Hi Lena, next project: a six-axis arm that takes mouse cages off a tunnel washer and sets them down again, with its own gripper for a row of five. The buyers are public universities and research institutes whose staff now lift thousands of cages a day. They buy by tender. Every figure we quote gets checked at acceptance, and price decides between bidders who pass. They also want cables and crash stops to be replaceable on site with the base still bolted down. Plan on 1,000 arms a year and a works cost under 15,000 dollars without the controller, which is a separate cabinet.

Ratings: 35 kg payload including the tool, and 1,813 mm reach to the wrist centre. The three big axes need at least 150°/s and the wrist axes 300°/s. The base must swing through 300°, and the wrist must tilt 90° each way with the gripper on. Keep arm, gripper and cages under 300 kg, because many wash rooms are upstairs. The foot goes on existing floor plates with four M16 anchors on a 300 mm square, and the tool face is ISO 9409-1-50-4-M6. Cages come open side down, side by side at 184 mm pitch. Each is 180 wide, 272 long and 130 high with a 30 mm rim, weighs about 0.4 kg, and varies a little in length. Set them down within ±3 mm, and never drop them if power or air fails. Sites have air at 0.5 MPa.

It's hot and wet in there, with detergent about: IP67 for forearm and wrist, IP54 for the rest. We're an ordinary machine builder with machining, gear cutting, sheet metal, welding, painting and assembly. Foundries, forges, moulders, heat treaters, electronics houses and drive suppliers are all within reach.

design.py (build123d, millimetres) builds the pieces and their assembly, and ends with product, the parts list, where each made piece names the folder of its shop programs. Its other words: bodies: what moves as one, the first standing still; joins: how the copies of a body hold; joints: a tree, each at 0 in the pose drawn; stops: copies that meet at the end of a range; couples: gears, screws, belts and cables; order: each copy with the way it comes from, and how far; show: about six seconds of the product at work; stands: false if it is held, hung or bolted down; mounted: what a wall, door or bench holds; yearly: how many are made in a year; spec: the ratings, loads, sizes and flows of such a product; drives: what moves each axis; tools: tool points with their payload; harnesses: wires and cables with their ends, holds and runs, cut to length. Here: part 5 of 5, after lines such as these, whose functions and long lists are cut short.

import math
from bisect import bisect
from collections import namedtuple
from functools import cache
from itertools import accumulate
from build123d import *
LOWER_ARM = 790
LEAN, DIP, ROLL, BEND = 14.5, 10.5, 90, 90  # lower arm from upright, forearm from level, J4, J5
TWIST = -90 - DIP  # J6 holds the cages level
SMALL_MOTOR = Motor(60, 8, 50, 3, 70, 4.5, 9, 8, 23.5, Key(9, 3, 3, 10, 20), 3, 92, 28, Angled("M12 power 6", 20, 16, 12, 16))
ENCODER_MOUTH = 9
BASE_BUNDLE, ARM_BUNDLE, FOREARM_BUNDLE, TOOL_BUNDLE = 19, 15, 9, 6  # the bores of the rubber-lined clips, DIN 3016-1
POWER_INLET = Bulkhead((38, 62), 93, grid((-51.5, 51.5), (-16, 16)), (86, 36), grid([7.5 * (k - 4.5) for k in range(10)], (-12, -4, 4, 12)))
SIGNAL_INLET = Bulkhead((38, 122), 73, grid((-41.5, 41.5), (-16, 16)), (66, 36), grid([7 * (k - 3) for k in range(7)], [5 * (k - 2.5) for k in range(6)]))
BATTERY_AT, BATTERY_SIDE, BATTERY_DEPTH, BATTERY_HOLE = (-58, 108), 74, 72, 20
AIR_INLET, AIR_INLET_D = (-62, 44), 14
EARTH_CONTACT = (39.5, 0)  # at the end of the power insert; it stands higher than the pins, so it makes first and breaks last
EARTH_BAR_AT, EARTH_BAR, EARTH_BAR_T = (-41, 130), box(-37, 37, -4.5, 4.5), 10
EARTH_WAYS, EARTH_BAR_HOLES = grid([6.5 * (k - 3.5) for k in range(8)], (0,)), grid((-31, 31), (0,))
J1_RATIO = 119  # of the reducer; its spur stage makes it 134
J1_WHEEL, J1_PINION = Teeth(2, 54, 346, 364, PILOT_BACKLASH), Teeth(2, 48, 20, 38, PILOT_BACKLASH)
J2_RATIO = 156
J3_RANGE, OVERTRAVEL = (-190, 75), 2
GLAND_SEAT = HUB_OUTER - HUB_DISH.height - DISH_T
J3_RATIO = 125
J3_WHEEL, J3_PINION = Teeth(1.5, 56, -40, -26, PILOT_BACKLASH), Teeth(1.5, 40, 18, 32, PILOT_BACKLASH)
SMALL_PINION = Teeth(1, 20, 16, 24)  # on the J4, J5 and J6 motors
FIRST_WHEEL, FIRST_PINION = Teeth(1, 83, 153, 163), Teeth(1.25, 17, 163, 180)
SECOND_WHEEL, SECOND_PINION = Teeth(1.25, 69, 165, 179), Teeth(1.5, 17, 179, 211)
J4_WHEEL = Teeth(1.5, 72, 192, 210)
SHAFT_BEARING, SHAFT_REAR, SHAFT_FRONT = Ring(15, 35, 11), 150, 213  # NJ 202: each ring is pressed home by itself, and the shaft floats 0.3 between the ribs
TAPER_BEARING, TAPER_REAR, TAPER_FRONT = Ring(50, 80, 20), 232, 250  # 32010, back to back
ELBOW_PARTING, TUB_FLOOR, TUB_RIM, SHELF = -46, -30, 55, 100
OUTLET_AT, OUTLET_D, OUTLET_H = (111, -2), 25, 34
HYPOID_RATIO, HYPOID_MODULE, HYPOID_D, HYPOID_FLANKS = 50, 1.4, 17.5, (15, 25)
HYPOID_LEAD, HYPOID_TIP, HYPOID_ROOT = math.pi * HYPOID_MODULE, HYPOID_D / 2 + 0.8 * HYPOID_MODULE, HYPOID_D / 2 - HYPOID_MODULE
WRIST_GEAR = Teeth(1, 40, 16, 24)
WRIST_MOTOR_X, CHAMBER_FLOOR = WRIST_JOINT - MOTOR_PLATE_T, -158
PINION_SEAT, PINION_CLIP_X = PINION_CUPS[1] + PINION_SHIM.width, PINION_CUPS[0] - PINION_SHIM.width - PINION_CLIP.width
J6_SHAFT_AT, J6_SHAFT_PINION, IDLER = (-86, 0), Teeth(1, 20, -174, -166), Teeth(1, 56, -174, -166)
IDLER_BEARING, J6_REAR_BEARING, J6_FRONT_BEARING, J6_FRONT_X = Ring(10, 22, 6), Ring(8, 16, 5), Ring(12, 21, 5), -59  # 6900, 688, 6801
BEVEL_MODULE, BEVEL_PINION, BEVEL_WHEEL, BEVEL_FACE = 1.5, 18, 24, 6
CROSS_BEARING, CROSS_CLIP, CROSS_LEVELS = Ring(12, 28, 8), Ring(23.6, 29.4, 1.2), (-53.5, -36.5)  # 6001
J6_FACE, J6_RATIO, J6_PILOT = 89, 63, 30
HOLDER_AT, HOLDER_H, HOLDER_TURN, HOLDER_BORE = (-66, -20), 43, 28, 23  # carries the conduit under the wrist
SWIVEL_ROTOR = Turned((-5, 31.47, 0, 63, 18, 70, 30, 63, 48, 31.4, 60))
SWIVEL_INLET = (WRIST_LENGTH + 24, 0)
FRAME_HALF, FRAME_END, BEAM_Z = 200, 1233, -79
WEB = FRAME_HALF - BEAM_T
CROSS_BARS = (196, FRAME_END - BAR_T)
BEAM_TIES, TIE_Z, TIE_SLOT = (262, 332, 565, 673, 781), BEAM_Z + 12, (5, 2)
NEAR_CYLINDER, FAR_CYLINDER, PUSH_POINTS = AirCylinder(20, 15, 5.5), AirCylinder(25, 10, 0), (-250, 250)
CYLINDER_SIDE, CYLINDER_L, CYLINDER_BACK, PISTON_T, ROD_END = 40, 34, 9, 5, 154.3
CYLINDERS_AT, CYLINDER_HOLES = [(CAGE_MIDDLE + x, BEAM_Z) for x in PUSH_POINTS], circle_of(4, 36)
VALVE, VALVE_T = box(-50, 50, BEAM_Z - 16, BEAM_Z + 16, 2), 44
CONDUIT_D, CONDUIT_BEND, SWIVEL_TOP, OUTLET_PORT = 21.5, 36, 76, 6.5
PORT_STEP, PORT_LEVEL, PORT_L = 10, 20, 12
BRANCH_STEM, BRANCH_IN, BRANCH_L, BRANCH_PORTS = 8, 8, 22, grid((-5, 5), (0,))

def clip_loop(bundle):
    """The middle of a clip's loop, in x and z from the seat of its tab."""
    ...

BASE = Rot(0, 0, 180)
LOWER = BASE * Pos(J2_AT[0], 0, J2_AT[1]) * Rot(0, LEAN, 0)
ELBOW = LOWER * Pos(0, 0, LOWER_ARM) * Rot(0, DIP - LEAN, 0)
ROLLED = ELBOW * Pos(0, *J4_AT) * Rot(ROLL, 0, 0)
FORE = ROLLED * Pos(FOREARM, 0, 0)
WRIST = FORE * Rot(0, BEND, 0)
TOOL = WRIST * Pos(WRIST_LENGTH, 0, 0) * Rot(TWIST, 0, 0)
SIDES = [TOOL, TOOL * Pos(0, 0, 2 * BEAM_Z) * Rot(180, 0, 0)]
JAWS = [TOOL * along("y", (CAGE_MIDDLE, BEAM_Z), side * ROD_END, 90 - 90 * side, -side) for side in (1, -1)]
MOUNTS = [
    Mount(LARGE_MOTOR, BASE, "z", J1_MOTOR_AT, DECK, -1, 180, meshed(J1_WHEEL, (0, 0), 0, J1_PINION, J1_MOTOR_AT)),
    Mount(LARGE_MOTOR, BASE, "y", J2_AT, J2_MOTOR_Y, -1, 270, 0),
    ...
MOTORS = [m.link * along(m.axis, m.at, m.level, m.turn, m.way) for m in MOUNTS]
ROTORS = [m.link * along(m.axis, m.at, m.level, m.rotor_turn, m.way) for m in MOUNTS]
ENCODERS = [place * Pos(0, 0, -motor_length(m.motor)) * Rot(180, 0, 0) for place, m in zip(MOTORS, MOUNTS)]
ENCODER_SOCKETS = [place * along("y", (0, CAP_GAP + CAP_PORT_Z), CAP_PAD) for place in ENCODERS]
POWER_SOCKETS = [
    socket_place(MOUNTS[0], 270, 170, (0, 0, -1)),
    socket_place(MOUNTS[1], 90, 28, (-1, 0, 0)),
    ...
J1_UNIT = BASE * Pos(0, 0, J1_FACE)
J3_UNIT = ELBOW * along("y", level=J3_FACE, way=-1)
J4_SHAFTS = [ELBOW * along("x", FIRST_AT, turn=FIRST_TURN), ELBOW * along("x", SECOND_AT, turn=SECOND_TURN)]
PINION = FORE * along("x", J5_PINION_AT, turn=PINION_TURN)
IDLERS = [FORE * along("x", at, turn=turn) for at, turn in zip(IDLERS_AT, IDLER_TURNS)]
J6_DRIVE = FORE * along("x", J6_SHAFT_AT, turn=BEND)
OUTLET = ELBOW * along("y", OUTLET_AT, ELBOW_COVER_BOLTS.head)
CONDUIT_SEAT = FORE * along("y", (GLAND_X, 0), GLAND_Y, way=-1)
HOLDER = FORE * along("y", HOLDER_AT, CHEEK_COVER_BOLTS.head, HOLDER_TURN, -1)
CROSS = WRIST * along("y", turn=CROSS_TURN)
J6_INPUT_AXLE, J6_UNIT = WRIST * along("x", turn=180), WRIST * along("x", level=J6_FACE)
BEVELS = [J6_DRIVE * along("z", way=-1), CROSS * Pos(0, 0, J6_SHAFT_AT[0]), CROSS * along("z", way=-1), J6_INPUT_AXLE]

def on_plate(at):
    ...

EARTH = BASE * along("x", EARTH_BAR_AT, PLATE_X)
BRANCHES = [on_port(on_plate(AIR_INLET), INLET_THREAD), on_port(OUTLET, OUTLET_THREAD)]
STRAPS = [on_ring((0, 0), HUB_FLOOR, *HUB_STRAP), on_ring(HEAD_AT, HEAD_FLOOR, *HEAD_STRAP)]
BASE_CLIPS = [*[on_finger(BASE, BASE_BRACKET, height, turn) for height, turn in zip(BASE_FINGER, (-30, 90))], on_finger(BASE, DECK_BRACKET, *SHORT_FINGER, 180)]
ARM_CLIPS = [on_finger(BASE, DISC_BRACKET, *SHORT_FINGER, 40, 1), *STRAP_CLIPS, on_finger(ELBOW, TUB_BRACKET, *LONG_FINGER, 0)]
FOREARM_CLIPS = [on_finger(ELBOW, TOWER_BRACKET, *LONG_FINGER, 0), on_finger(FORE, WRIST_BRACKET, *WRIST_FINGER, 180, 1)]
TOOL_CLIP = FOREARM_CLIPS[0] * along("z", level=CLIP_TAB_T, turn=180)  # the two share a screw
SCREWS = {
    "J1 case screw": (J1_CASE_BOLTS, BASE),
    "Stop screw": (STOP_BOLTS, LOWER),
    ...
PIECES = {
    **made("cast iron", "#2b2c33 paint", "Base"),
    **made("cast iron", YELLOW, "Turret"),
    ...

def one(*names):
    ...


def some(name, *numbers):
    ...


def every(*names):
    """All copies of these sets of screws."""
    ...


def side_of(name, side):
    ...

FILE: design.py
def motor_part(axis, part):
    size, number = [("Large", 1), ("Large", 2), ("Medium", 1), ("Small", 1), ("Small", 2), ("Small", 3)][axis - 1]
    return f"{size} motor {part}-{number}"


def motor_fixed(*axes):
    return [name for k in axes for name in [*(motor_part(k, part) for part in ("housing", "stator", "brake", "socket", "O-ring")),
                                            *(f"Encoder {part}-{k}" for part in ("board", "cap", "O-ring", "socket")), *some("Encoder screw", 2 * k - 1, 2 * k)]]


def cylinders(side, part):
    return some(f"{('Cylinder', 'Far cylinder')[side - 1]} {part}", 1, 2)


def bevel_fittings(k):
    return [f"Bevel shim-{k}", f"Pinion key-{k + 1}", f"Gear screw-{k + 4}"]


BODIES = {
    "base": one("Base"),
    "turret": [*one("Turret", "Stop dog", "J2 stop post", "Turret cover", "J1 reducer carrier", "J1 carrier O-ring", "J1 cable tube", "J2 reducer case", "J2 O-ring"), *motor_fixed(1, 2), *some("Cable bracket", 1, 2),
               "Grease nipple-1", "Vent plug-1", *some("Oil plug", 2, 5), *every("Dog screw", "J1 carrier screw", "J1 motor screw", "J2 case screw", "J2 motor screw"),
               *every("Deck bracket screw", "Disc bracket screw", "Turret cover screw"), "Base clip-3", "Arm clip-1", *some("Clip screw", 3, 4)],
    "lower arm": [*one("Lower arm", "J2 reducer carrier", "J3 reducer carrier", "J2 buffer", "Hub cover", "Head cover", "Harness gland", "Gland nut", "J3 tube seal"),
                  *one("J2 carrier O-ring", "J3 carrier O-ring", "J2 clamp ring", "J3 clamp ring", "J2 carrier dowel", "J3 carrier dowel", "J2 stop pin", "J3 stop pin", "J3 buffer"), *some("Core plug", 1, 2, 3),
                  "Vent plug-5", *every("J2 carrier screw", "J3 carrier screw", "Hub cover screw", "Head cover screw", "Blanking screw", "Stop screw"),
                  *some("Clip strap", 1, 2), *some("Clip spacer", 1, 2), *some("Arm clip", 2, 3), *every("Strap screw", "Strap clip screw")],
    "elbow": [*one("Elbow casing", "Elbow cover", "Tool outlet", "J4 motor box", "Edge guard", "Box vent", "Gear case", "J3 reducer case", "J3 O-ring", "J3 cable tube", "J4 seal", "J4 rear seal"),
              *motor_fixed(3, 4), *some("Long cable bracket", 1, 2), "Grease nipple-2", "Vent plug-2", *some("Oil plug", 3, 4), *one("Gear case dowel", "Gear case diamond pin"),
              *some("Shaft bearing outer", 1, 2, 3, 4), *some("Taper bearing cup", 1, 2), *one("J3 tube bush", "Forearm clip", "Tool clip"), "Arm clip-4", "Air branch-2", *some("Clip screw", 5, 6),
              *every("J3 case screw", "J3 motor screw", "J4 motor screw", "Gear case screw", "Tub bracket screw", "Tower bracket screw", "Elbow cover screw", "Box top screw", "Box side screw")],
    "forearm": [*one("Forearm", "J4 spindle", "J4 output wheel", "Cone spacer", "Spindle dowel", "Spindle nut", "Forearm hatch", "Breather plug", "Conduit elbow", "Conduit holder", "Wrist housing"),
                *one("Cheek cover", "Hatch gasket", "Cheek gasket", "Motor plate", "Wrist cable bracket", "Pinion circlip", "J5 bearing outer", "J5 bearing cap", "J5 cap shim", "J5 seal"),
                *one("Rear drive bearing outer", "Front drive bearing outer", "Spindle bush"), *motor_fixed(5, 6), "Grease nipple-3", "Vent plug-3", "Forearm clip-2", "Clip screw-7",
                *some("Taper bearing cone", 1, 2), *one("Motor plate dowel", "Motor plate diamond pin"), *some("Pinion bearing outer", 1, 2), *some("Idler bearing outer", 1, 2, 3, 4), *some("Pinion shim", 1, 2),
                *every("Spindle screw", "Wrist bracket screw", "Wrist screw", "Hatch screw", "Cheek cover screw", "Motor plate screw", "J5 motor screw", "J6 motor screw", "J5 cap screw")],
    "wrist": [*one("Wrist body", "J5 hypoid ring", "J5 ring shim", "J5 seal ring", "J5 bearing inner", "Wrist top cap", "Cross spacer", "Cross circlip", "J6 reducer case", "J6 O-ring", "Swivel stator", "Swivel stay"),
              "Grease nipple-4", "Vent plug-4", *some("Cross bearing outer", 1, 2), *some("J5 ring dowel", 1, 2, 3), *every("J5 ring screw", "Top cap screw", "J6 case screw", "Stay screw")],
    # The cages go with the tool only while the jaws are shut; when these open, they stand on the conveyor
    "tool": [*one("Tool flange", "J6 reducer carrier", "Swivel rotor", "Head plate", "Valve bar", "End bar", "Valve", "Valve hood"),
             *some("Beam root", 1, 2), *some("Side beam", 1, 2), *cylinders(1, "body"), *cylinders(2, "body"), *some("Guide pin", 1, 2, 3, 4), *some("Cage", 1, 2, 3, 4, 5),
             *every("Flange screw", "Tool screw", "Beam root screw", "Beam screw", "Cylinder screw", "Guide screw", "Valve screw", "Hood top screw", "Hood front screw")],
    **{f"{name} jaw": [f"Clamp bar-{k}", f"Clamp pad-{k}", *cylinders(k, "rod"), *side_of("Rod screw", k), *some("Guide bush", 2 * k - 1, 2 * k)] for k, name in ((1, "near"), (2, "far"))},
    "J1 input": [*one("J1 reducer input", "J1 centre gear"), *every("J1 gear screw")],
    "J1 rotor": [motor_part(1, "rotor"), *one("J1 pinion", "J1 pinion screw")],
    "J2 rotor": [motor_part(2, "rotor"), *one("J2 reducer input", "J2 input screw")],
    "J3 input": [*one("J3 reducer input", "J3 centre gear"), *every("J3 gear screw")],
    "J3 rotor": [motor_part(3, "rotor"), *one("J3 pinion", "J3 pinion screw")],
    "J4 second shaft": [*one("J4 second shaft", "J4 second wheel", "Second wheel key"), *some("Shaft bearing inner", 3, 4)],
    "J4 first shaft": [*one("J4 first shaft", "J4 first wheel", "First wheel key"), *some("Shaft bearing inner", 1, 2)],
    "J4 rotor": [motor_part(4, "rotor"), "Motor pinion-1", "Gear screw-1"],
    "J5 pinion": ["J5 hypoid pinion-1", "Pinion key-1", "Wrist gear-1", "Gear screw-4", *some("Pinion bearing inner", 1, 2)],
    "J5 rotor": [motor_part(5, "rotor"), "Motor pinion-2", "Gear screw-2"],
    "J6 input": [*one("J6 reducer input", "Bevel wheel"), *bevel_fittings(4)],
    "J6 cross shaft": [*one("Cross shaft", "Bevel pinion"), "Mitre gear-2", *bevel_fittings(2), *bevel_fittings(3), *some("Cross bearing inner", 1, 2)],
    "J6 drive shaft": [*one("J6 drive shaft", "Mitre gear", "Rear drive bearing inner", "Front drive bearing inner"), *bevel_fittings(1)],
    **{f"J6 idler {k}": [f"J6 idler shaft-{k}", *some("Idler bearing inner", 2 * k - 1, 2 * k)] for k in (1, 2)},
    "J6 rotor": [motor_part(6, "rotor"), "Motor pinion-3", "Gear screw-3"],
}
# Each diamond pin is pressed in with its lands square to the line to its round dowel.
# Seals are drawn at the size of their bores; their rubber jackets are 0.25 larger
PRESSED = {
    "Base-1": one("J1 tube seal"),
    "Turret-1": one("J1 cable tube", "J2 stop post"),
    **{f"J{k} reducer carrier-1": one(f"J{k} carrier dowel") for k in (2, 3)},
    "Lower arm-1": one("J3 tube seal"),
    "Elbow casing-1": [*one("J3 cable tube", "J4 rear seal"), *some("Shaft bearing outer", 1, 3), *one("Gear case dowel", "Gear case diamond pin")],
    "Gear case-1": ["J4 seal-1", *some("Shaft bearing outer", 2, 4), *some("Taper bearing cup", 1, 2)],
    "J4 first shaft-1": ["J4 first wheel-1", *some("Shaft bearing inner", 1, 2)],
    "J4 second shaft-1": ["J4 second wheel-1", *some("Shaft bearing inner", 3, 4)],
    "J3 cable tube-1": one("J3 tube bush"),
    "J4 spindle-1": [*one("Spindle dowel", "Spindle bush"), *some("Taper bearing cone", 1, 2)],
    "Forearm-1": ["Spindle dowel-1"],
    "Wrist housing-1": one("Motor plate dowel", "Motor plate diamond pin"),
    "J5 hypoid pinion-1": some("Pinion bearing inner", 1, 2),
    **{f"J6 idler shaft-{k}": some("Idler bearing inner", 2 * k - 1, 2 * k) for k in (1, 2)},
    "J6 drive shaft-1": one("Rear drive bearing inner", "Front drive bearing inner"),
    "Cross shaft-1": some("Cross bearing inner", 1, 2),
    "Wrist body-1": ["J5 seal ring-1", *some("J5 ring dowel", 1, 2, 3)],
    "J5 hypoid ring-1": some("J5 ring dowel", 1, 2, 3),
    "J5 bearing cap-1": one("J5 seal"),
    "Clamp bar-1": some("Guide bush", 1, 2),
    "Clamp bar-2": some("Guide bush", 3, 4),
}

# ---------------------------------------------------------------- joints and gearing


def point(frame, *at):
    return [round(value, 4) for value in (frame * Pos(*at)).position]


def heading(frame, *way):
    return [round(value, 6) for value in ((frame * Pos(*way)).position - frame.position).normalized()]


def hinge(name, on, moves, frame, axis=(0, 0, 1), limits=None, drawn=0):
    joint = {"name": name, "type": "hinge", "on": on, "moves": moves, "at": point(frame, 0, 0, 0), "axis": heading(frame, *axis)}
    return {**joint, "range": [limit - drawn for limit in limits]} if limits else joint


def shaft(name, on, frame, level=0):
    return hinge(name, on, name, frame * Pos(0, 0, level))


def geared(follows, drive, ratio, follower, driver, **words):
    return {"follows": follows, "drive": drive, "ratio": ratio, "between": [follower, driver], **words}

# With cages in, the near jaw ends on them, not on its cylinders: the highest pressure squeezes its pad 0.5 further.
JAW_RANGES = [[-min(size.spare, 0.5), size.stroke - size.spare] for size in (NEAR_CYLINDER, FAR_CYLINDER)]
PISTONS = [[cylinders(k, "rod")[0], cylinders(k, "body")[0]] for k in (1, 2)]
JAW_STOPS = {"near jaw": (["Clamp pad-1", "Cage-3"], PISTONS[0]), "far jaw": (PISTONS[1], PISTONS[1])}
JOINTS = [
    hinge("J1", "base", "turret", J1_UNIT, limits=(-170, 170)),
    hinge("J2", "turret", "lower arm", LOWER, (0, 1, 0), (-100, 160), LEAN),
    hinge("J3", "lower arm", "elbow", ELBOW, (0, 1, 0), J3_RANGE, DIP - LEAN),
    hinge("J4", "elbow", "forearm", ROLLED * Pos(TAPER_FRONT, 0, 0), (1, 0, 0), (-200, 200), ROLL),
    hinge("J5", "forearm", "wrist", WRIST, (0, 1, 0), (-140, 140), BEND),  # the arm's own range; with this wide gripper the controller keeps within 105 degrees
    hinge("J6", "wrist", "tool", TOOL, (1, 0, 0), (-450, 450), TWIST),
    *[{"name": f"{name} jaw", "type": "slide", "on": "tool", "moves": f"{name} jaw", "at": point(jaw, 0, 0, 0), "axis": heading(jaw, 0, 0, -1), "range": travel}
      for name, jaw, travel in zip(("near", "far"), JAWS, JAW_RANGES)],
    shaft("J1 input", "turret", J1_UNIT),
    shaft("J1 rotor", "turret", ROTORS[0]),
    shaft("J2 rotor", "turret", ROTORS[1]),
    shaft("J3 input", "elbow", J3_UNIT),
    shaft("J3 rotor", "elbow", ROTORS[2]),
    shaft("J4 second shaft", "elbow", J4_SHAFTS[1], SHAFT_REAR),
    shaft("J4 first shaft", "elbow", J4_SHAFTS[0], SHAFT_REAR),
    shaft("J4 rotor", "elbow", ROTORS[3]),
    shaft("J5 pinion", "forearm", PINION, PINION_SEAT),
    shaft("J5 rotor", "forearm", ROTORS[4]),
    shaft("J6 input", "wrist", J6_UNIT),
    shaft("J6 cross shaft", "wrist", CROSS, CROSS_LEVELS[1]),
    shaft("J6 drive shaft", "forearm", J6_DRIVE, J6_FRONT_X),
    *[shaft(f"J6 idler {k}", "forearm", idler, CHAMBER_FLOOR) for k, idler in enumerate(IDLERS, 1)],
    shaft("J6 rotor", "forearm", ROTORS[5]),
]
COUPLES = [
    geared("J1 input", "J1", -J1_RATIO, "J1 reducer input-1", "J1 reducer carrier-1", unit=True),
    geared("J1 rotor", "J1 input", J1_WHEEL.count / J1_PINION.count, "J1 pinion-1", "J1 centre gear-1"),
    geared("J2 rotor", "J2", -J2_RATIO, "J2 reducer input-1", "J2 reducer carrier-1", unit=True),
    geared("J3 input", "J3", -J3_RATIO, "J3 reducer input-1", "J3 reducer carrier-1", unit=True),
    geared("J3 rotor", "J3 input", -J3_WHEEL.count / J3_PINION.count, "J3 pinion-1", "J3 centre gear-1"),
    geared("J4 second shaft", "J4", -J4_WHEEL.count / SECOND_PINION.count, "J4 second shaft-1", "J4 output wheel-1"),
    geared("J4 first shaft", "J4 second shaft", -SECOND_WHEEL.count / FIRST_PINION.count, "J4 first shaft-1", "J4 second wheel-1"),
    geared("J4 rotor", "J4 first shaft", -FIRST_WHEEL.count / SMALL_PINION.count, "Motor pinion-1", "J4 first wheel-1"),
    geared("J5 pinion", "J5", HYPOID_RATIO, "J5 hypoid pinion-1", "J5 hypoid ring-1"),
    geared("J5 rotor", "J5 pinion", -WRIST_GEAR.count / SMALL_PINION.count, "Motor pinion-2", "Wrist gear-1"),
    geared("J6 input", "J6", -J6_RATIO, "J6 reducer input-1", "J6 reducer carrier-1", unit=True),
    geared("J6 cross shaft", "J6 input", BEVEL_WHEEL / BEVEL_PINION, "Bevel pinion-1", "Bevel wheel-1"),
    # J5 carries the cross shaft round too, and the controller runs the J6 motor to make up for it
    geared("J6 drive shaft", "J6 cross shaft", 1, "Mitre gear-1", "Mitre gear-2"),
    geared("J6 idler 1", "J6 drive shaft", -J6_SHAFT_PINION.count / IDLER.count, "J6 idler shaft-1", "J6 drive shaft-1"),
    geared("J6 idler 2", "J6 idler 1", -1, "J6 idler shaft-2", "J6 idler shaft-1"),
    geared("J6 rotor", "J6 idler 2", -IDLER.count / SMALL_PINION.count, "Motor pinion-3", "J6 idler shaft-2"),
]
# Motor torque x ratio x efficiency, N m: J1 12 x 134 x 0.8 (its reducer bears 980), J2 12 x 156 x 0.85, J3 5.5 x 175 x 0.8,
# J4 1.8 x 71 x 0.92, J5 1.8 x 100 x 0.66, J6 1.8 x 84 x 0.7 (its reducer bears 78). The jaws: two pistons each, of 20 and 25 mm, at 0.5 to 0.6 MPa.
RATINGS = [(980, 1960, 180), (1590, 2800, 180), (770, 1540, 200), (117, 220, 350), (119, 220, 350), (70, 120, 400)]
DRIVES = [
    *[{"joint": f"J{k}", "by": [motor_part(k, "stator"), motor_part(k, "rotor")], "rated": rated, "peak": peak, "speed": speed, "brake": True, **({"with": "J5"} if k == 6 else {})}
      for k, (rated, peak, speed) in enumerate(RATINGS, 1)],
    # Each jaw's second cylinder hangs on the first one's hoses, and gives half of the force.
    *[{"joint": f"{name} jaw", "by": [cylinders(k, "body")[0], cylinders(k, "rod")[0]], "rated": rated, "peak": peak, "speed": 100}
      for k, name, rated, peak in ((1, "near", 310, 370), (2, "far", 490, 585))],
]

# ---------------------------------------------------------------- order of assembly

WAYS = {"+x": (1, 0, 0), "-x": (-1, 0, 0), "+y": (0, 1, 0), "-y": (0, -1, 0), "+z": (0, 0, 1), "-z": (0, 0, -1)}


def put(frame, side, travel, *steps):
    """Steps that come from one side: a copy, a set of screws, a group, or a list of copies."""
    names = [every(step) if isinstance(step, str) and step in SCREWS else [step] if isinstance(step, str) else step for step in steps]
    return [{"put": copies, "from": heading(frame, *WAYS[side]), "travel": travel} for copies in names]


def round_a_corner(copies, frame, *moves):
    """A step whose way in is not straight; the moves lead out from its place."""
    return {"put": copies, "path": [[math.hypot(*move) * v for v in heading(frame, *move)] for move in moves]}


def group(name, first, *steps):
    return {"group": name, "steps": [{"put": [first] if isinstance(first, str) else first}, *steps]}


def bearings(name, *numbers):
    return some(f"{name} outer", *numbers) + some(f"{name} inner", *numbers)


def motor_group(k, *gear):
    unit = [motor_part(k, part) for part in ("housing", "stator", "rotor", "brake", "socket")]
    return group(f"J{k} motor", unit, *put(MOTORS[k - 1], "+z", 110, motor_part(k, "O-ring"), *gear),
                 *put(MOTORS[k - 1], "-z", 30, f"Encoder board-{k}", f"Encoder O-ring-{k}", f"@encoder cap {k}", some("Encoder screw", 2 * k - 1, 2 * k)))


def bevel_steps(k, gear):
    shim, key, end_screw = bevel_fittings(k)
    return [*put(BEVELS[k - 1], "-z", 20, shim), *put(BEVELS[k - 1], "+x", 20, key), *put(BEVELS[k - 1], "-z", 20, gear, end_screw)]


def bevel_steps_in_place(k, gear, way):
    """The same on a shaft that is in its housing: each piece comes in along the J5 axis."""
    shim, key, end_screw = bevel_fittings(k)
    out, up, way_in = Vector(heading(BEVELS[k - 1], 0, 0, -1)), Vector(heading(BEVELS[k - 1], 1, 0, 0)), 90 * Vector(heading(FORE, 0, way, 0))
    return [{"put": [copy], "path": [list(move) for move in (*lift, 14 * out, way_in)]} for copy, lift in ((shim, []), (key, [3 * up]), (gear, []), (end_screw, []))]


def j4_shaft_group(k, word):
    return group(f"{word} shaft", f"J4 {word} shaft-1", *put(J4_SHAFTS[k - 1], "+x", 20, f"{word.capitalize()} wheel key-1"),
                 *put(ELBOW, "-x", 50, f"J4 {word} wheel-1", f"Shaft bearing inner-{2 * k - 1}"), *put(ELBOW, "+x", 20, f"Shaft bearing inner-{2 * k}"))


def clip_steps(seat, *copies):
    return put(seat, "+z", 12, *copies)


def strap_steps(k):
    """The clip is closed on the bundle outside the arm, and goes in with its strap."""
    strap = STRAPS[k - 1]
    return [group(f"strap {k}", f"Clip strap-{k}", *put(strap, "+z", 20, f"Clip spacer-{k}", f"Arm clip-{k + 1}", f"Strap clip screw-{k}")),
            round_a_corner([f"@strap {k}"], strap, (0, 0, 1), (-50, 0, 0), (0, 0, 70)), *put(strap, "+z", 70, side_of("Strap screw", k))]


def beam_groups(k):
    side = SIDES[k - 1]
    return [
        group(f"jaw {k}", f"Clamp bar-{k}", *put(side, "-y", 30, some("Guide bush", 2 * k - 1, 2 * k), f"Clamp pad-{k}")),
        group(f"beam {k}", f"Side beam-{k}", *put(side, "-y", 60, *map(list, zip(cylinders(k, "body"), cylinders(k, "rod"))), some("Guide pin", 2 * k - 1, 2 * k)),
              *put(side, "+y", 30, side_of("Cylinder screw", k), side_of("Guide screw", k)), *put(side, "-y", 60, f"@jaw {k}", side_of("Rod screw", k))),
    ]


ORDER = [
    *[group(f"encoder cap {k}", f"Encoder cap-{k}", *put(socket, "+z", 20, f"Encoder socket-{k}")) for k, socket in enumerate(ENCODER_SOCKETS, 1)],
    motor_group(1, "J1 pinion-1", "J1 pinion screw-1"),
    motor_group(2, "J2 reducer input-1", "J2 input screw"),
    motor_group(3, "J3 pinion-1", "J3 pinion screw-1"),
    motor_group(4, "Motor pinion-1", "Gear screw-1"),
    motor_group(5, "Motor pinion-2", "Gear screw-2"),
    motor_group(6, "Motor pinion-3", "Gear screw-3"),
    # base and J1
    {"put": ["Base-1"]},
    group("J1 reducer", one("J1 reducer case", "J1 reducer carrier", "J1 reducer input"), *put(BASE, "-z", 50, "J1 O-ring-1"),
          *put(BASE, "+z", 40, "J1 centre gear-1", "J1 gear screw", "J1 carrier O-ring-1")),
    *put(BASE, "+z", 120, "J1 tube seal-1", "@J1 reducer", "J1 case screw", "J1 stop pin-1"),
    *put(BASE, "+x", 60, "Eyebolt-1"), *put(BASE, "-x", 60, "Eyebolt-2"), *put(BASE, "+y", 30, "Oil plug-1"),
    group("turret", "Turret-1", *put(BASE, "-z", 100, "J1 cable tube-1", "Stop dog-1"), *put(BASE, "+z", 60, "Dog screw", "Vent plug-1", "J2 stop post-1"),
          *put(BASE, "+x", 30, "Grease nipple-1"), *put(BASE, "+y", 30, "Oil plug-2"), *put(BASE, "-x", 30, "Oil plug-5")),
    *put(BASE, "+z", 300, "@turret", "J1 carrier screw", some("Cable bracket", 1, 2), "Deck bracket screw", "Disc bracket screw"),
    # J2 and the lower arm
    group("J2 reducer", one("J2 reducer case", "J2 reducer carrier"), *put(BASE, "+y", 50, "J2 O-ring-1"), *put(BASE, "-y", 20, "J2 carrier O-ring-1", "J2 carrier dowel-1")),
    *put(BASE, "-y", 120, "@J2 reducer", "J2 case screw"),
    *put(BASE, "+y", 220, "@J2 motor", "J2 motor screw"), *put(BASE, "+z", 300, "@J1 motor", "J1 motor screw"),
    *[group(f"J{k} stop", f"J{k} stop pin-1", *put(LOWER, "+y", 30, f"J{k} buffer-1")) for k in (2, 3)],
    group("lower arm", "Lower arm-1", *put(LOWER, "+y", 70, "J3 tube seal-1", some("Core plug", 1, 2, 3), "Blanking screw", "Vent plug-5", "@J2 stop", "@J3 stop"),
          *put(LOWER, "-y", 50, "Stop screw")),
    *put(LOWER, "-y", 120, "@lower arm", "J2 clamp ring-1", "J2 carrier screw"),
    # elbow and J3
    group("J3 reducer", one("J3 reducer case", "J3 reducer carrier", "J3 reducer input"), *put(ELBOW, "+y", 50, "J3 O-ring-1", "J3 centre gear-1", "J3 gear screw"),
          *put(ELBOW, "-y", 20, "J3 carrier O-ring-1", "J3 carrier dowel-1")),
    group("elbow", "Elbow casing-1", *put(ELBOW, "-y", 140, "J3 cable tube-1", "@J3 reducer", "J3 case screw"),
          *put(ELBOW, "+y", 180, "Long cable bracket-1", "Tub bracket screw", "@J3 motor", "J3 motor screw"),
          *put(ELBOW, "+z", 30, "Oil plug-4"), *put(ELBOW, "-x", 150, "Long cable bracket-2", "Tower bracket screw", "Oil plug-3"),
          *put(ELBOW, "+x", 30, "J4 rear seal-1", some("Shaft bearing outer", 1, 3), one("Gear case dowel", "Gear case diamond pin"))),
    *put(ELBOW, "+y", 80, "@elbow"), *put(LOWER, "-y", 100, "J3 clamp ring-1", "J3 carrier screw", "J3 tube bush-1"),
    # J4 and the forearm
    group("spindle", "J4 spindle-1", *put(FORE, "-x", 150, "Taper bearing cone-2"), *put(FORE, "+x", 20, "Spindle dowel-1")),
    j4_shaft_group(1, "first"),
    j4_shaft_group(2, "second"),
    group("gear case", "Gear case-1", *put(ELBOW, "-x", 100, some("Shaft bearing outer", 2, 4), "Taper bearing cup-1"), *put(ELBOW, "+x", 170, "Taper bearing cup-2", "@spindle"),
          *put(ELBOW, "-x", 120, "Cone spacer-1"),  # ground to fit this case and these bearings
          *put(ELBOW, "-x", 100, "Taper bearing cone-1", "J4 output wheel-1", "Spindle nut-1", "@second shaft"), round_a_corner(["@first shaft"], ELBOW, (-12, 0, 0), (0, 3, 0), (-90, 0, 0)),
          *put(ELBOW, "+x", 30, "J4 seal-1"), *put(ELBOW, "+y", 30, "Grease nipple-2"), *put(ELBOW, "-y", 30, "Vent plug-2")),
    *put(ELBOW, "+x", 150, "@gear case", "Gear case screw"),
    *put(ELBOW, "-x", 160, "Spindle bush-1"),
    group("forearm", "Forearm-1", *put(FORE, "-z", 30, "Breather plug-1"), *put(FORE, "-y", 60, "Conduit elbow-1")),
    *put(FORE, "+x", 30, "@forearm"), *put(FORE, "+x", 420, "Spindle screw"),
    # wrist, built on the bench
    group("J5 cap", "J5 bearing cap-1", *put(FORE, "+y", 20, "J5 seal-1")),
    group("cross shaft", "Cross shaft-1", *put(FORE, "-y", 40, bearings("Cross bearing", 1)), *put(FORE, "+y", 40, "Cross spacer-1", bearings("Cross bearing", 2))),
    group("wrist body", "Wrist body-1", *put(FORE, "-y", 60, "J5 seal ring-1", "@cross shaft", "Cross circlip-1", "@J5 cap", "J5 cap shim-1", bearings("J5 bearing", 1)),
          *bevel_steps_in_place(3, "Bevel pinion-1", 1), *put(WRIST, "-z", 30, "Grease nipple-4"), *put(WRIST, "+z", 30, "Vent plug-4")),
    group("J6 reducer", one("J6 reducer case", "J6 reducer carrier", "J6 reducer input"), *put(WRIST, "-x", 70, "J6 O-ring-1"), *bevel_steps(4, "Bevel wheel-1")),
    group("J5 pinion", "J5 hypoid pinion-1", *put(FORE, "-x", 50, "Pinion bearing inner-1"), *put(FORE, "+x", 60, "Pinion bearing inner-2"), *put(PINION, "+x", 20, "Pinion key-1")),
    group("J6 drive shaft", "J6 drive shaft-1", *put(FORE, "-x", 20, bearings("Rear drive bearing", 1)), *put(FORE, "+x", 60, bearings("Front drive bearing", 1), "Bevel shim-1"),
          *put(J6_DRIVE, "+x", 20, "Pinion key-2")),
    *[group(f"J6 idler {k}", f"J6 idler shaft-{k}", *put(FORE, "+x", 20, bearings("Idler bearing", 2 * k - 1)), *put(FORE, "-x", 20, bearings("Idler bearing", 2 * k))) for k in (1, 2)],
    group("wrist", "Wrist housing-1", *put(FORE, "+y", 130, "@wrist body"),
          *put(FORE, "-y", 70, "J5 cap screw", "J5 ring shim-1", "J5 hypoid ring-1", some("J5 ring dowel", 1, 2, 3), "J5 ring screw"), *bevel_steps_in_place(2, "Mitre gear-2", -1),
          *put(FORE, "-x", 180, "Pinion shim-2", "Pinion bearing outer-2"),
          {**round_a_corner(["@J5 pinion"], FORE, (-7 * HYPOID_LEAD, 0, 0), (-150, 0, 0)), "lead": -HYPOID_LEAD, "at": point(PINION, 0, 0, 0)},
          *put(FORE, "-x", 180, "Pinion bearing outer-1", "Pinion shim-1", "Pinion circlip-1", "Wrist gear-1", "Gear screw-4"),
          *put(FORE, "-y", 40, "Mitre gear-1"), *put(FORE, "-x", 180, "@J6 drive shaft"), round_a_corner(["Gear screw-5"], FORE, (12, 0, 0), (0, -40, 0)),
          *put(FORE, "-x", 180, "@J6 idler 1", "@J6 idler 2", one("Motor plate dowel", "Motor plate diamond pin"), "Motor plate-1", "Motor plate screw", "Wrist cable bracket-1", "Wrist bracket screw",
               "@J5 motor", "J5 motor screw", "@J6 motor", "J6 motor screw"), *clip_steps(FOREARM_CLIPS[1], "Forearm clip-2", "Clip screw-7"),
          *put(WRIST, "+x", 90, "@J6 reducer", "J6 case screw", "Tool flange-1", "Flange screw"), *put(FORE, "+y", 30, "Wrist top cap-1", "Top cap screw", "Grease nipple-3"),
          *put(FORE, "-y", 30, "Cheek gasket-1", "Cheek cover-1", "Cheek cover screw", "Conduit holder-1"), *put(FORE, "+x", 30, "Vent plug-3")),
    *put(FORE, "+x", 180, "@wrist"), *put(FORE, "+x", 30, "Wrist screw"),
    # The harness is threaded from the elbow down to the base, through the open hub and the loose hub cover; then it is clamped, and the covers close.
    group("connector plate", "Connector plate-1", *put(BASE, "-x", 90, one("Robot socket", "Signal socket"), "Socket screw", "Air inlet-1", "Battery box-1", "Battery box screw"),
          *put(BASE, "+x", 210, "Base cable bracket-1", "Base bracket screw", "Earth bar-1", "Earth screw", "Air branch-1"),
          *clip_steps(BASE_CLIPS[0], some("Base clip", 1, 2), some("Clip screw", 1, 2))),
    *put(BASE, "-x", 240, "@connector plate", "Connector plate screw", some("Cell", 1, 2, 3, 4), "Battery lid-1", "Battery lid screw"),
    *clip_steps(BASE_CLIPS[2], "Base clip-3", "Clip screw-3"), *put(BASE, "+z", 30, "Arm clip-1"), *clip_steps(ARM_CLIPS[0], "Clip screw-4"),
    *strap_steps(1), *strap_steps(2), *clip_steps(ARM_CLIPS[3], "Arm clip-4", "Clip screw-5"),
    group("hub cover", "Hub cover-1", *put(LOWER, "-y", 30, "Harness gland-1"), *put(LOWER, "+y", 40, "Gland nut-1")),
    *put(LOWER, "-y", 50, "@hub cover", "Hub cover screw"),
    *put(LOWER, "-y", 40, "Head cover-1", "Head cover screw"), *put(BASE, "+y", 240, "Turret cover-1", "Turret cover screw"),
    group("elbow cover", "Elbow cover-1", *put(ELBOW, "+y", 40, "Tool outlet-1"), *put(ELBOW, "-y", 20, "Air branch-2")),
    *put(ELBOW, "+y", 130, "@elbow cover", "Elbow cover screw"),
    # gripper
    group("head", "Head plate-1", *put(TOOL, "+x", 30, some("Beam root", 1, 2)), *put(TOOL, "-x", 40, "Beam root screw")),
    *put(TOOL, "+x", 80, one("Swivel rotor", "Swivel stator"), "@head", "Tool screw"), *put(WRIST, "+y", 30, "Swivel stay-1", "Stay screw"),
    # The clips behind the J4 spindle close on the tool lines too; then the J4 motor goes in beside them.
    *clip_steps(TOOL_CLIP, "Forearm clip-1", "Tool clip-1", "Clip screw-6"),
    round_a_corner(["@J4 motor"], ELBOW, (-50, 0, 0), (0, 100, 0)), *put(ELBOW, "-x", 160, "J4 motor screw"),
    *beam_groups(1),
    *beam_groups(2),
    group("valve", "Valve bar-1", *put(TOOL, "-x", 60, "Valve-1", "Valve screw")),
    *put(TOOL, "+y", 70, "@beam 1"), *put(TOOL, "-y", 70, "@valve", "End bar-1"), *put(TOOL, "+y", 30, side_of("Beam screw", 1)),
    *put(TOOL, "-y", 70, "@beam 2", side_of("Beam screw", 2)),
    *put(TOOL, "+z", 130, "Valve hood-1", "Hood top screw"), *put(TOOL, "+x", 30, "Hood front screw"),
    # the last covers
    group("box", "J4 motor box-1", *put(ELBOW, "-z", 40, "Edge guard-1"), *put(ELBOW, "+z", 20, "Box vent-1")),
    *put(ELBOW, "+z", 130, "@box", "Box top screw"), *put(ELBOW, "+y", 30, "Box side screw"), *put(FORE, "-y", 20, "Hatch gasket-1", "Forearm hatch-1", "Hatch screw"),
    *put(TOOL, "+z", 150, some("Cage", 1, 2, 3, 4, 5)),
]

# ---------------------------------------------------------------- wiring

# The controller stands in a cabinet of its own and reaches the arm through the two sockets in the base.
# Robot socket, power: one 400 V servo amplifier for each motor (U, V, W), with 7.6 A for J1, 10 A for J2, 5.8 A for J3 and 1.9 A for J4 to J6,
#   three times that for seconds; one 24 V brake output for each motor, 0.9 to 0.4 A.
#   Its leading earth contact is wired to the earth bar, which bonds the frame, all six motors and the screens.
# Signal socket: 5 V, 0.1 A and one RS-485 pair for each encoder; 24 V, 0.2 A, two valve outputs and two switch inputs for the gripper.
# Battery box: 6 V, 0.05 mA for the encoders' turn counters, only while the 5 V is off. Air inlet: 0.5 MPa for the gripper.
# The stop buttons and the fence switch act in the cabinet: they cut the amplifiers and the brake outputs, and the brakes close by their springs.
# Each encoder's supply, battery and data pairs run under one screen, which is earthed at the bar and, through the encoder's board, at the motor.
# Every motor plug, and each of the two power pairs in the elbow, has a 630 V insert with five poles and a leading earth contact.
# What crosses a joint is loose fine-stranded cores, 4 mm cables and 4 mm hoses in a limp sleeve, and bears 500 degrees of twist a metre.
# Clamped untwisted at mid-travel, it gets 490 at J1, 220 at J2, 460 at J3 and 480 at J4. Two hoses side by side carry the air.
MOTOR_CABLES = [(1.5, 7.6, 0.9), (2.5, 10, 0.9), (0.75, 5.8, 0.6), *[(0.5, 1.9, 0.4)] * 3]  # mm2, amps of a phase, amps of the brake
POWER_CORES = {"U": "brown", "V": "black", "W": "grey", "PE": "green-yellow", "BRAKE+": "red", "BRAKE-": "blue"}
ENCODER_CORES = [("+5V", "red"), ("GND", "black"), ("VBAT", "orange"), ("GND", "brown"), ("SD_A", "white"), ("SD_B", "blue"), ("SHIELD", "grey")]  # three pairs and the drain wire
TOOL_CORES = {"+24V": "brown", "0V": "blue", "CLAMP": "white", "RELEASE": "black", "NEAR JAW": "grey", "FAR JAW": "pink"}
SIGNAL_CABLE = {"kind": "3x2x0.14 screened twisted-pair torsion robot cable with drain wire", "d": 4}
BATTERY_PINS, SHIELD_PIN, TOOL_PINS = ("25", "26"), "27", 31  # the seven wires of each battery pole, and of the screens, are welded to one tail, which takes the contact


def end(on, by, frame, at, out, **words):
    return {"on": on, "by": by, "at": point(frame, *at), "out": heading(frame, *WAYS[out]), **words}


def tie(on, frame, at, way):
    return {"tie": on, "at": point(frame, *at), "along": heading(frame, *way)}


def clipped(copy, seat, bundle, after):
    x, z = clip_loop(bundle)
    return {"by": copy, "at": point(seat, x, 0, z), "along": heading(seat, 0, 1, 0), "after": after}


def via(frame, *points):
    return [point(frame, *at) for at in points]


def insert(name, inlet, keyed, **more):
    """The contacts at the back of a socket in the base."""
    frame = on_plate(inlet.at)
    pins = {str(pin): point(frame, *at, -10) for pin, at in [*enumerate(inlet.pins, 1), *more.items()]}
    return end(name, "ferrule", frame, (0, 0, -10), "-z", pins=pins, fitted_in_place=True, keyed=keyed)


def motor_ends(*axes):
    """The two M23 housings go onto their crimped contacts after threading."""
    ends = {}
    for k in axes:
        size, power, encoder = MOUNTS[k - 1].motor.socket, POWER_SOCKETS[k - 1], ENCODER_SOCKETS[k - 1]
        angled = {"exit": heading(ENCODERS[k - 1], *WAYS["+x" if k == 3 else "+z"])} if k >= 3 else {}
        ends[f"m{k}"] = end(motor_part(k, "socket"), size.plug, power, (size.mouth, 0, size.height), "+x", row=heading(power, 0, 1, 0), keyed="axis label", fitted_in_place=k < 3)
        ends[f"e{k}"] = end(f"Encoder socket-{k}", "M8 8", encoder, (0, 0, ENCODER_MOUTH), "+z", keyed="axis label", **angled)
    return ends


def wrist_plugs(mate, out):
    """The plug pairs in the elbow's cable window, where the forearm's harness parts from the arm's."""
    plugs = {"J5 power": (SMALL_MOTOR.socket.plug, (-34.5, 30.5)), "J6 power": (SMALL_MOTOR.socket.plug, (-10, 1.5)), "wrist signal": ("M12 17", (-36, 4))}
    return {name: end("Elbow casing-1", plug, ELBOW, (*at, SHELF), out, mates=f"{mate}.{name}", keyed="axis label") for name, (plug, at) in plugs.items()}


def battery_plug(mate, out):
    return end("Base cable bracket-1", "JST SM 2", BASE, (-165, -14, 84), out, mates=f"{mate}.battery")


def axis_wires(axes, source, sink):
    """Power cores and encoder cables of these axes. Source and sink give the end and pin of an axis's six power and seven encoder lines."""
    wires, cables = [], []
    for k in axes:
        size, phase, brake = MOTOR_CABLES[k - 1]
        lines = list(zip(source(k), sink(k)))
        power, signal = lines[:len(POWER_CORES)], lines[len(POWER_CORES):]
        for (net, colour), amps, (start, stop) in zip(POWER_CORES.items(), (phase, phase, phase, 0, brake, brake), power):
            wires.append([net if net == "PE" else f"J{k} {net}", "%s.%s" % start, "%s.%s" % stop, f"{size} mm2 PTFE 600 V {colour}", amps])
        cores = [[net, str(start[1]), str(stop[1]), colour, 0.1] for (net, colour), (start, stop) in zip(ENCODER_CORES, signal)]
        cables.append({**SIGNAL_CABLE, "from": source(k)[-1][0], "to": sink(k)[-1][0], "cores": cores})
    return wires, cables


def base_pins(k):
    power = [("earth", k + 1) if net == "PE" else ("power", 6 * k - 5 + n) for n, net in enumerate(POWER_CORES)]
    return power + [("signal", pin) for pin in (4 * k - 3, 4 * k - 2, *BATTERY_PINS, 4 * k - 1, 4 * k, SHIELD_PIN)]


def wrist_pins(k):
    return [(f"J{k} power", pin) for pin in range(1, 7)] + [("wrist signal", 7 * (k - 5) + pin) for pin in range(1, 8)]


def motor_pins(k):
    return [(f"m{k}", pin) for pin in range(1, 7)] + [(f"e{k}", pin) for pin in range(1, 8)]


def tool_wires(start, stop, first=1):
    return [[net, f"{start}.{first + k}", f"{stop}.{k + 1}", f"0.14 mm2 PTFE {colour}", 0.1] for k, (net, colour) in enumerate(TOOL_CORES.items())]


def sleeved(*run):
    return {"via": list(run), "cover": "sleeve"}


def tool_cable(start, stop, nets=TOOL_CORES):
    cores = [[net, str(k + 1), str(k + 1), TOOL_CORES[net], 0.1] for k, net in enumerate(nets)]
    return {"kind": f"{len(nets)}x0.14 grey robot cable", "from": start, "to": stop, "cores": cores}


def hose(start, stop, d=6):
    return {"kind": f"grey PU hose {d} mm", "d": d, "from": start, "to": stop}


CONDUIT_MOUTH = CONDUIT_SEAT * Pos(CONDUIT_BEND, 0, 5) * Rot(0, 40, 0) * Pos(-CONDUIT_BEND, 0, 0)
VALVE_X, VALVE_TOP = CROSS_BARS[0] - VALVE_T, VALVE[2][1]
FRAMED = every("Beam screw")[-1]
BODY_WIRES, BODY_CABLES = axis_wires((1, 2, 3, 4), base_pins, motor_pins)
FEED_WIRES, FEED_CABLES = axis_wires((5, 6), base_pins, wrist_pins)
WRIST_WIRES, WRIST_CABLES = axis_wires((5, 6), wrist_pins, motor_pins)
ARM_HARNESS = {
    "name": "Arm",
    "after": "@connector plate",
    "ends": {
        "power": insert("Robot socket-1", POWER_INLET, "size 16 B, pins", PE=EARTH_CONTACT),
        "signal": insert("Signal socket-1", SIGNAL_INLET, "size 10 B, socket contacts"),
        "earth": end("Earth bar-1", "ferrule", EARTH, (0, 0, EARTH_BAR_T), "+z", pins={str(n): point(EARTH, *at, EARTH_BAR_T) for n, at in enumerate(EARTH_WAYS, 1)}),
        "battery": battery_plug("Battery", "+x"),
        **{f"air {word} {n}": end(f"Air branch-{k}", "fitting", BRANCHES[k - 1], (*at, BRANCH_L), "+z") for k, word in ((1, "in"), (2, "out")) for n, at in enumerate(BRANCH_PORTS, 1)},
        "tool": end("Tool outlet-1", "M8 6", OUTLET, (0, OUTLET_PORT, -10), "-z", exit=heading(ELBOW, -1, 0, 0), keyed="pins, where the encoder plugs have socket contacts"),
        **motor_ends(1, 2, 3, 4),
        **wrist_plugs("Forearm", "-z"),
    },
    "holds": {
        "base": clipped("Base clip-1", BASE_CLIPS[0], BASE_BUNDLE, "@connector plate"),
        "foot": clipped("Base clip-2", BASE_CLIPS[1], BASE_BUNDLE, "@connector plate"),
        "deck": clipped("Base clip-3", BASE_CLIPS[2], BASE_BUNDLE, "Clip screw-3"),
        "disc": clipped("Arm clip-1", ARM_CLIPS[0], ARM_BUNDLE, "Clip screw-4"),
        "gland": {"by": "Harness gland-1", "at": point(LOWER, 0, GLAND_SEAT - 12, 0), "along": heading(LOWER, 0, 1, 0), "after": "@hub cover"},
        "hub": clipped("Arm clip-2", ARM_CLIPS[1], ARM_BUNDLE, "@strap 1"),
        "head": clipped("Arm clip-3", ARM_CLIPS[2], ARM_BUNDLE, "@strap 2"),
        "elbow": clipped("Arm clip-4", ARM_CLIPS[3], ARM_BUNDLE, "Clip screw-5"),
    },
    "runs": [
        ["power", 120, "base"],
        ["signal", 140, "base"],
        ["earth", 145, *via(BASE, (-150, -12, 108)), "base"],
        ["battery", 80, "base"],
        ["air in 1", 115, "base"],
        ["air in 2", 110, "base"],
        sleeved("base", 145, *via(BASE, (-40, 0, 22)), "foot", 368, "deck"),
        sleeved("deck", 50, "m1"),
        sleeved("deck", 275, *via(BASE, (-22, 2, 480), (-30, 0, 560), (-10, 8, 602)), "m2"),
        sleeved("deck", 210, *via(BASE, (-22, 16, 480), (-26, 10, 550), (-6, 12, 584)), "e1"),
        sleeved("deck", 285, *via(BASE, (24, 18, 466), (58, 36, 488), (75, 90, 490), (70, 150, 505), (64, 176, 521)), "e2"),
        sleeved("deck", 180, *via(BASE, (-6, -2, 460), (-34, -31, 468), (-60, -58, 442)), "disc"),
        sleeved("disc", 590, *via(BASE, (-88, -140, 366), (-78, -230, 360), (-20, -315, 405), (80, -345, 482), (143, -305, 521)), "gland"),  # silicone-coated glass fabric
        sleeved("gland", 152, *via(LOWER, (2, -184, 16), (8, -172, 60)), "hub"),
        {"via": ["hub", 615, *via(LOWER, (44, -162, 203), (36, -158, 450)), "head"], "cover": "spiral"},
        {"via": ["head", 334, *via(LOWER, (8, -158, 750), (2, -152, 780), (0, -118, LOWER_ARM), (0, -60, LOWER_ARM), (0, 0, LOWER_ARM)), "elbow"], "cover": "yellow braid"},
        sleeved("elbow", 165, *via(ELBOW, (-4, 126, 12), (-34, 114, 36), (-60, 84, 16)), "m3"),
        sleeved("elbow", 230, *via(ELBOW, (4, 126, 14), (-4, 112, 40), (-26, 88, 34), (-46, 100, 6), (-44, 128, -20), (-20, 144, -23)), "e3"),
        ["elbow", 250, *via(ELBOW, (26, 128, 6), (52, 100, 12), (58, 50, 14), (72, 6, 12), (100, 6, 6)), "air out 1"],
        ["elbow", 265, *via(ELBOW, (26, 128, 12), (50, 100, 18), (56, 50, 20), (74, 0, 18), (110, 2, 8)), "air out 2"],
        sleeved("elbow", 180, *via(ELBOW, (28, 124, -4), (52, 96, -6), (66, 50, -8)), "tool"),
        sleeved("elbow", 395, *via(ELBOW, (8, 126, 26), (10, 90, 52), (12, 34, 66), (12, 26, 108), (-16, 52, 150), (-20, 72, 204), (10, 66, 200)), "m4"),
        sleeved("elbow", 360, *via(ELBOW, (2, 130, 28), (0, 92, 56), (0, 42, 68), (-6, 32, 108), (-44, 58, 150), (-48, 56, 186)), "e4"),
        sleeved("elbow", 170, *via(ELBOW, (-8, 124, 18), (-26, 94, 28), (-32, 52, 28)), "J5 power"),
        sleeved("elbow", 180, *via(ELBOW, (0, 122, 20), (-8, 90, 36), (-10, 26, 32)), "J6 power"),
        sleeved("elbow", 225, *via(ELBOW, (-16, 134, 8), (-44, 100, 14), (-40, 34, 22)), "wrist signal"),
    ],
    "wires": [["PE", "power.PE", "earth.1", "2.5 mm2 green-yellow"], ["SHIELD>PE", f"signal.{SHIELD_PIN}", "earth.8", "0.75 mm2 green-yellow"],
              ["VBAT", "battery.1", f"signal.{BATTERY_PINS[0]}", "AWG24 red", 0.1], ["GND", "battery.2", f"signal.{BATTERY_PINS[1]}", "AWG24 black", 0.1],
              *BODY_WIRES, *FEED_WIRES, *tool_wires("signal", "tool", TOOL_PINS)],
    "cables": [*BODY_CABLES, *FEED_CABLES, *[hose(f"air in {n}", f"air out {n}", 4) for n in (1, 2)]],
}
BATTERY_HARNESS = {
    "name": "Battery",
    "after": "@connector plate",
    "ends": {"box": end("Battery box-1", "lead", on_plate(BATTERY_AT), (0, 0, 0), "-z"), "battery": battery_plug("Arm", "-x")},
    "runs": [["box", 75, "battery"]],
    "wires": [["VBAT", "box.1", "battery.1", "AWG24 red", 0.1], ["GND", "box.2", "battery.2", "AWG24 black", 0.1]],
}
# Plugged and clamped to the wrist on the bench, then drawn back through the J4 spindle as the wrist goes on; its rear housings are fitted after that.
FOREARM_HARNESS = {
    "name": "Forearm",
    "after": "@wrist",
    "ends": {**{name: {**plug, "fitted_in_place": True} for name, plug in wrist_plugs("Arm", "+z").items()},
             **{name: {**plug, "after": every("J6 motor screw")[-1]} for name, plug in motor_ends(5, 6).items()}},
    "holds": {
        "tower": clipped("Forearm clip-1", FOREARM_CLIPS[0], FOREARM_BUNDLE, "Clip screw-6"),
        "wrist": clipped("Forearm clip-2", FOREARM_CLIPS[1], FOREARM_BUNDLE, "Clip screw-7"),
    },
    "runs": [
        sleeved("J5 power", 135, *via(ELBOW, (-32, 18, 182), (-16, -10, 176)), "tower"),
        sleeved("J6 power", 75, *via(ELBOW, (-8, -4, 168)), "tower"),
        sleeved("wrist signal", 95, *via(ELBOW, (-24, -4, 168)), "tower"),
        sleeved("tower", 470, *via(ELBOW, (140, 0, 155), (290, -3, 152)), "wrist"),
        sleeved("wrist", 135, *via(FORE, (-335, -36, -36)), "m5"),
        sleeved("wrist", 130, *via(FORE, (-335, 0, -40)), "m6"),
        sleeved("wrist", 85, "e5"),
        sleeved("wrist", 72, "e6"),
    ],
    "wires": WRIST_WIRES,
    "cables": WRIST_CABLES,
}
TOOL_HARNESS = {
    "name": "Tool",
    "after": "Swivel stay-1",
    "ends": {
        "air": end("Tool outlet-1", "fitting", OUTLET, (0, -OUTLET_PORT, OUTLET_H), "+z"),
        "plug": end("Tool outlet-1", "M8 6", OUTLET, (0, OUTLET_PORT, OUTLET_H), "+z", fitted_in_place=True),
        "swivel": end("Swivel stator-1", "lead", WRIST, (SWIVEL_INLET[0], SWIVEL_TOP, 0), "+y"),  # the swivel's lead, with a push-in fitting for the hose beside it
    },
    "holds": {
        "tower": clipped("Tool clip-1", TOOL_CLIP, TOOL_BUNDLE, "Clip screw-6"),
        "gland": {"by": "Conduit elbow-1", "at": point(CONDUIT_MOUTH, 0, 0, 0), "along": heading(CONDUIT_MOUTH, 0, 0, 1)},
        "holder": {"by": "Conduit holder-1", "at": point(HOLDER, 0, 0, HOLDER_H), "along": heading(HOLDER, 1, 0, 0)},
    },
    "runs": [
        ["air", 685, *via(ELBOW, (92, 145, -22), (30, 174, -28), (-50, 162, -26), (-108, 110, -32), (-150, 50, -30), (-158, 10, 30), (-120, 0, 100), (-70, -2, 114), (-20, -20, 128)), "tower"],
        {"via": ["plug", 610, *via(ELBOW, (90, 162, -36), (20, 176, -52), (-56, 152, -36), (-104, 104, 0), (-132, 60, 50), (-118, 18, 102), (-70, 6, 116), (-20, -16, 134)), "tower"], "cover": "grey sleeve"},
        {"via": ["tower", 440, *via(ELBOW, (140, -7, 143), (290, 0, 143)), *via(FORE, (-515, -4, 0), (-480, -45, 0)), "gland"], "cover": "grey braid"},
        {"via": ["gland", 440, *via(FORE, (-400, -130, 0), (-265, -153, -15), (-143, -158, -28)), "holder",
                 820, *via(FORE, (20, -135, 75), (20, -50, 150), (-5, 60, 160), (-10, 160, 100), (0, 210, 10), (0, 190, -80), (0, 130, -120)), "swivel"], "cover": "conduit 17"},
    ],
    "wires": tool_wires("plug", "swivel"),
    "cables": [hose("air", "swivel", 4)],
}
GRIPPER_HARNESS = {
    "name": "Gripper",
    "after": FRAMED,
    "ends": {
        "swivel air": end("Swivel rotor-1", "fitting", TOOL, (SWIVEL_ROTOR.outer[-1], -OUTLET_PORT, 0), "+x"),
        "swivel lead": end("Swivel rotor-1", "lead", TOOL, (SWIVEL_ROTOR.outer[-1], OUTLET_PORT, 0), "+x"),
        "valve air": end("Valve-1", "fitting", TOOL, (VALVE_X + 14, -20, VALVE_TOP), "+z"),
        "valve plug": end("Valve-1", "M8 6", TOOL, (VALVE_X + 14, 20, VALVE_TOP), "+z"),
    },
    "runs": [["swivel air", 150, *via(TOOL, (135, -16, -10)), "valve air"], ["swivel lead", 135, *via(TOOL, (140, 16, 0)), "valve plug"]],
    "cables": [hose("swivel air", "valve air"), tool_cable("swivel lead", "valve plug")],
}

def jaw_harnesses(k, name):
    """Two hoses and the switch lead from the valve along one beam to its first cylinder, and two hoses on to the second."""
    side, flank, (first, second) = SIDES[k - 1], VALVE[1][0], cylinders(k, "body")
    lines, steps = ("clamp", "release", "switch"), {"clamp": PORT_STEP, "release": -PORT_STEP}
    ties = [(f"tie {n}", tie(f"Side beam-{k}", side, (x, WEB - 4.5, TIE_Z), (1, 0, 0))) for n, x in enumerate(BEAM_TIES, 1)]

    def ports(cylinder, at, way, prefix=""):
        x = at[0] + way * (CYLINDER_SIDE / 2 + PORT_L)
        return {prefix + word: end(cylinder, "fitting", side, (x, WEB - PORT_LEVEL, BEAM_Z + step), "+x" if way > 0 else "-x") for word, step in steps.items()}

    feed = {
        "name": f"{name.capitalize()} jaw",
        "after": f"Guide screw-{2 * k}",
        "ends": {"valve switch": end("Valve-1", "M8 3", side, (VALVE_X + 20, flank, BEAM_Z), "+y", keyed="side", after=FRAMED),
                 "switch": end(first, "lead", side, (CYLINDERS_AT[0][0] - CYLINDER_SIDE / 2, WEB - 8, BEAM_Z), "-x"), **ports(first, CYLINDERS_AT[0], -1),
                 **{f"valve {word}": end("Valve-1", "fitting", side, (VALVE_X + 8, flank + PORT_L, BEAM_Z + step), "+y", after=FRAMED) for word, step in steps.items()}},
        "holds": {"fork": {"at": point(side, VALVE_X + 14, 135, BEAM_Z), "along": heading(side, 0, 1, 0)}, **dict(ties[:2])},
        "runs": [*[[f"valve {word}", length, "fork"] for word, length in zip(lines, (80, 80, 58))],
                 ["fork", 125, *via(side, (CROSS_BARS[0] + 6, 175, BEAM_Z)), "tie 1", 76, "tie 2"],
                 *[["tie 2", length, word] for word, length in zip(lines, (65, 69, 75))]],
        "cables": [*[hose(f"valve {word}", word, 4) for word in steps], tool_cable("valve switch", "switch", nets=["+24V", f"{name.upper()} JAW"])],
    }
    link = {
        "name": f"{name.capitalize()} link",
        "after": feed["after"],
        "ends": {**ports(first, CYLINDERS_AT[0], 1, "first "), **ports(second, CYLINDERS_AT[1], -1)},
        "holds": dict(ties[2:]),
        "runs": [*[[f"first {word}", 116, "tie 3"] for word in steps], ["tie 3", 110, "tie 4", 110, "tie 5"], *[["tie 5", 116, word] for word in steps]],
        "cables": [hose(f"first {word}", word, 4) for word in steps],
    }
    return feed, link


HARNESSES = [ARM_HARNESS, BATTERY_HARNESS, FOREARM_HARNESS, TOOL_HARNESS, GRIPPER_HARNESS, *jaw_harnesses(1, "near"), *jaw_harnesses(2, "far")]

product = {
    "name": "Six-axis cage handling arm",
    "yearly": 1000,
    "pieces": PIECES,
    "bodies": BODIES,
    # Screws are set with threadlocker, which also seals the threads that open into grease, and bare joint faces round grease with flange sealant
    "joins": [
        *[[copy, host, "press"] for host, copies in PRESSED.items() for copy in copies],
        *[[plug, "Lower arm-1", "snap"] for plug in some("Core plug", 1, 2, 3)],
        ["Box vent-1", "J4 motor box-1", "snap"],
        *[[f"Clamp pad-{k}", f"Clamp bar-{k}", "glue"] for k in (1, 2)],
        *[[f"J{k} buffer-1", f"J{k} stop pin-1", "glue"] for k in (2, 3)],
        ["Edge guard-1", "J4 motor box-1", "clamp"],
        ["J1 stop pin-1", "Base-1", "rests"],
    ],
    "joints": JOINTS,
    "couples": COUPLES,
    "stops": [{"joint": joint, "at": at, "between": pair} for (joint, pairs), travel in zip(JAW_STOPS.items(), JAW_RANGES) for at, pair in zip(travel, pairs)],
    "drives": DRIVES,
    "tools": [{"on": "Tool flange-1", "at": point(TOOL, 0, 0, 0), "payload_kg": 35}],
    "harnesses": HARNESSES,
    "order": ORDER,
    "stands": False,
    "mounted": ["Base-1"],
    "spec": {
        "grams": 262000,
        "mates": [["Tool flange-1", "PCD 50"], ["Base-1", "holes 300"]],
        "flows": [{"of": "air", "bar": 5, "in": point(on_plate(AIR_INLET), 0, 0, 8), "out": point(OUTLET, 0, -OUTLET_PORT, OUTLET_H - 2), "bore": 4}],
        "loads": [{"on": "Tool flange-1", "newtons": 345, "way": [0, 0, -1], "at": point(TOOL, 0, 0, 0)}],
    },
    "show": [
        {"move": {"J2": 3, "J3": 14, "J6": -17}, "seconds": 1},
        {"move": {"near jaw": 9, "far jaw": 9}, "seconds": 0.3},
        {"move": {"near jaw": 0, "far jaw": 0}, "seconds": 0.3},
        {"move": {"J2": -20, "J3": 9.5, "J6": 10.5}, "seconds": 1},
        {"move": {"J1": -100, "J2": 5, "J3": -15.5, "J5": -90}, "seconds": 1.4},
        {"move": {"J4": -90, "J6": -79.5}, "seconds": 1},
        {"move": {"J1": 0, "J2": 0, "J3": 0, "J4": 0, "J5": 0, "J6": 0}, "seconds": 1.6},
    ],
}
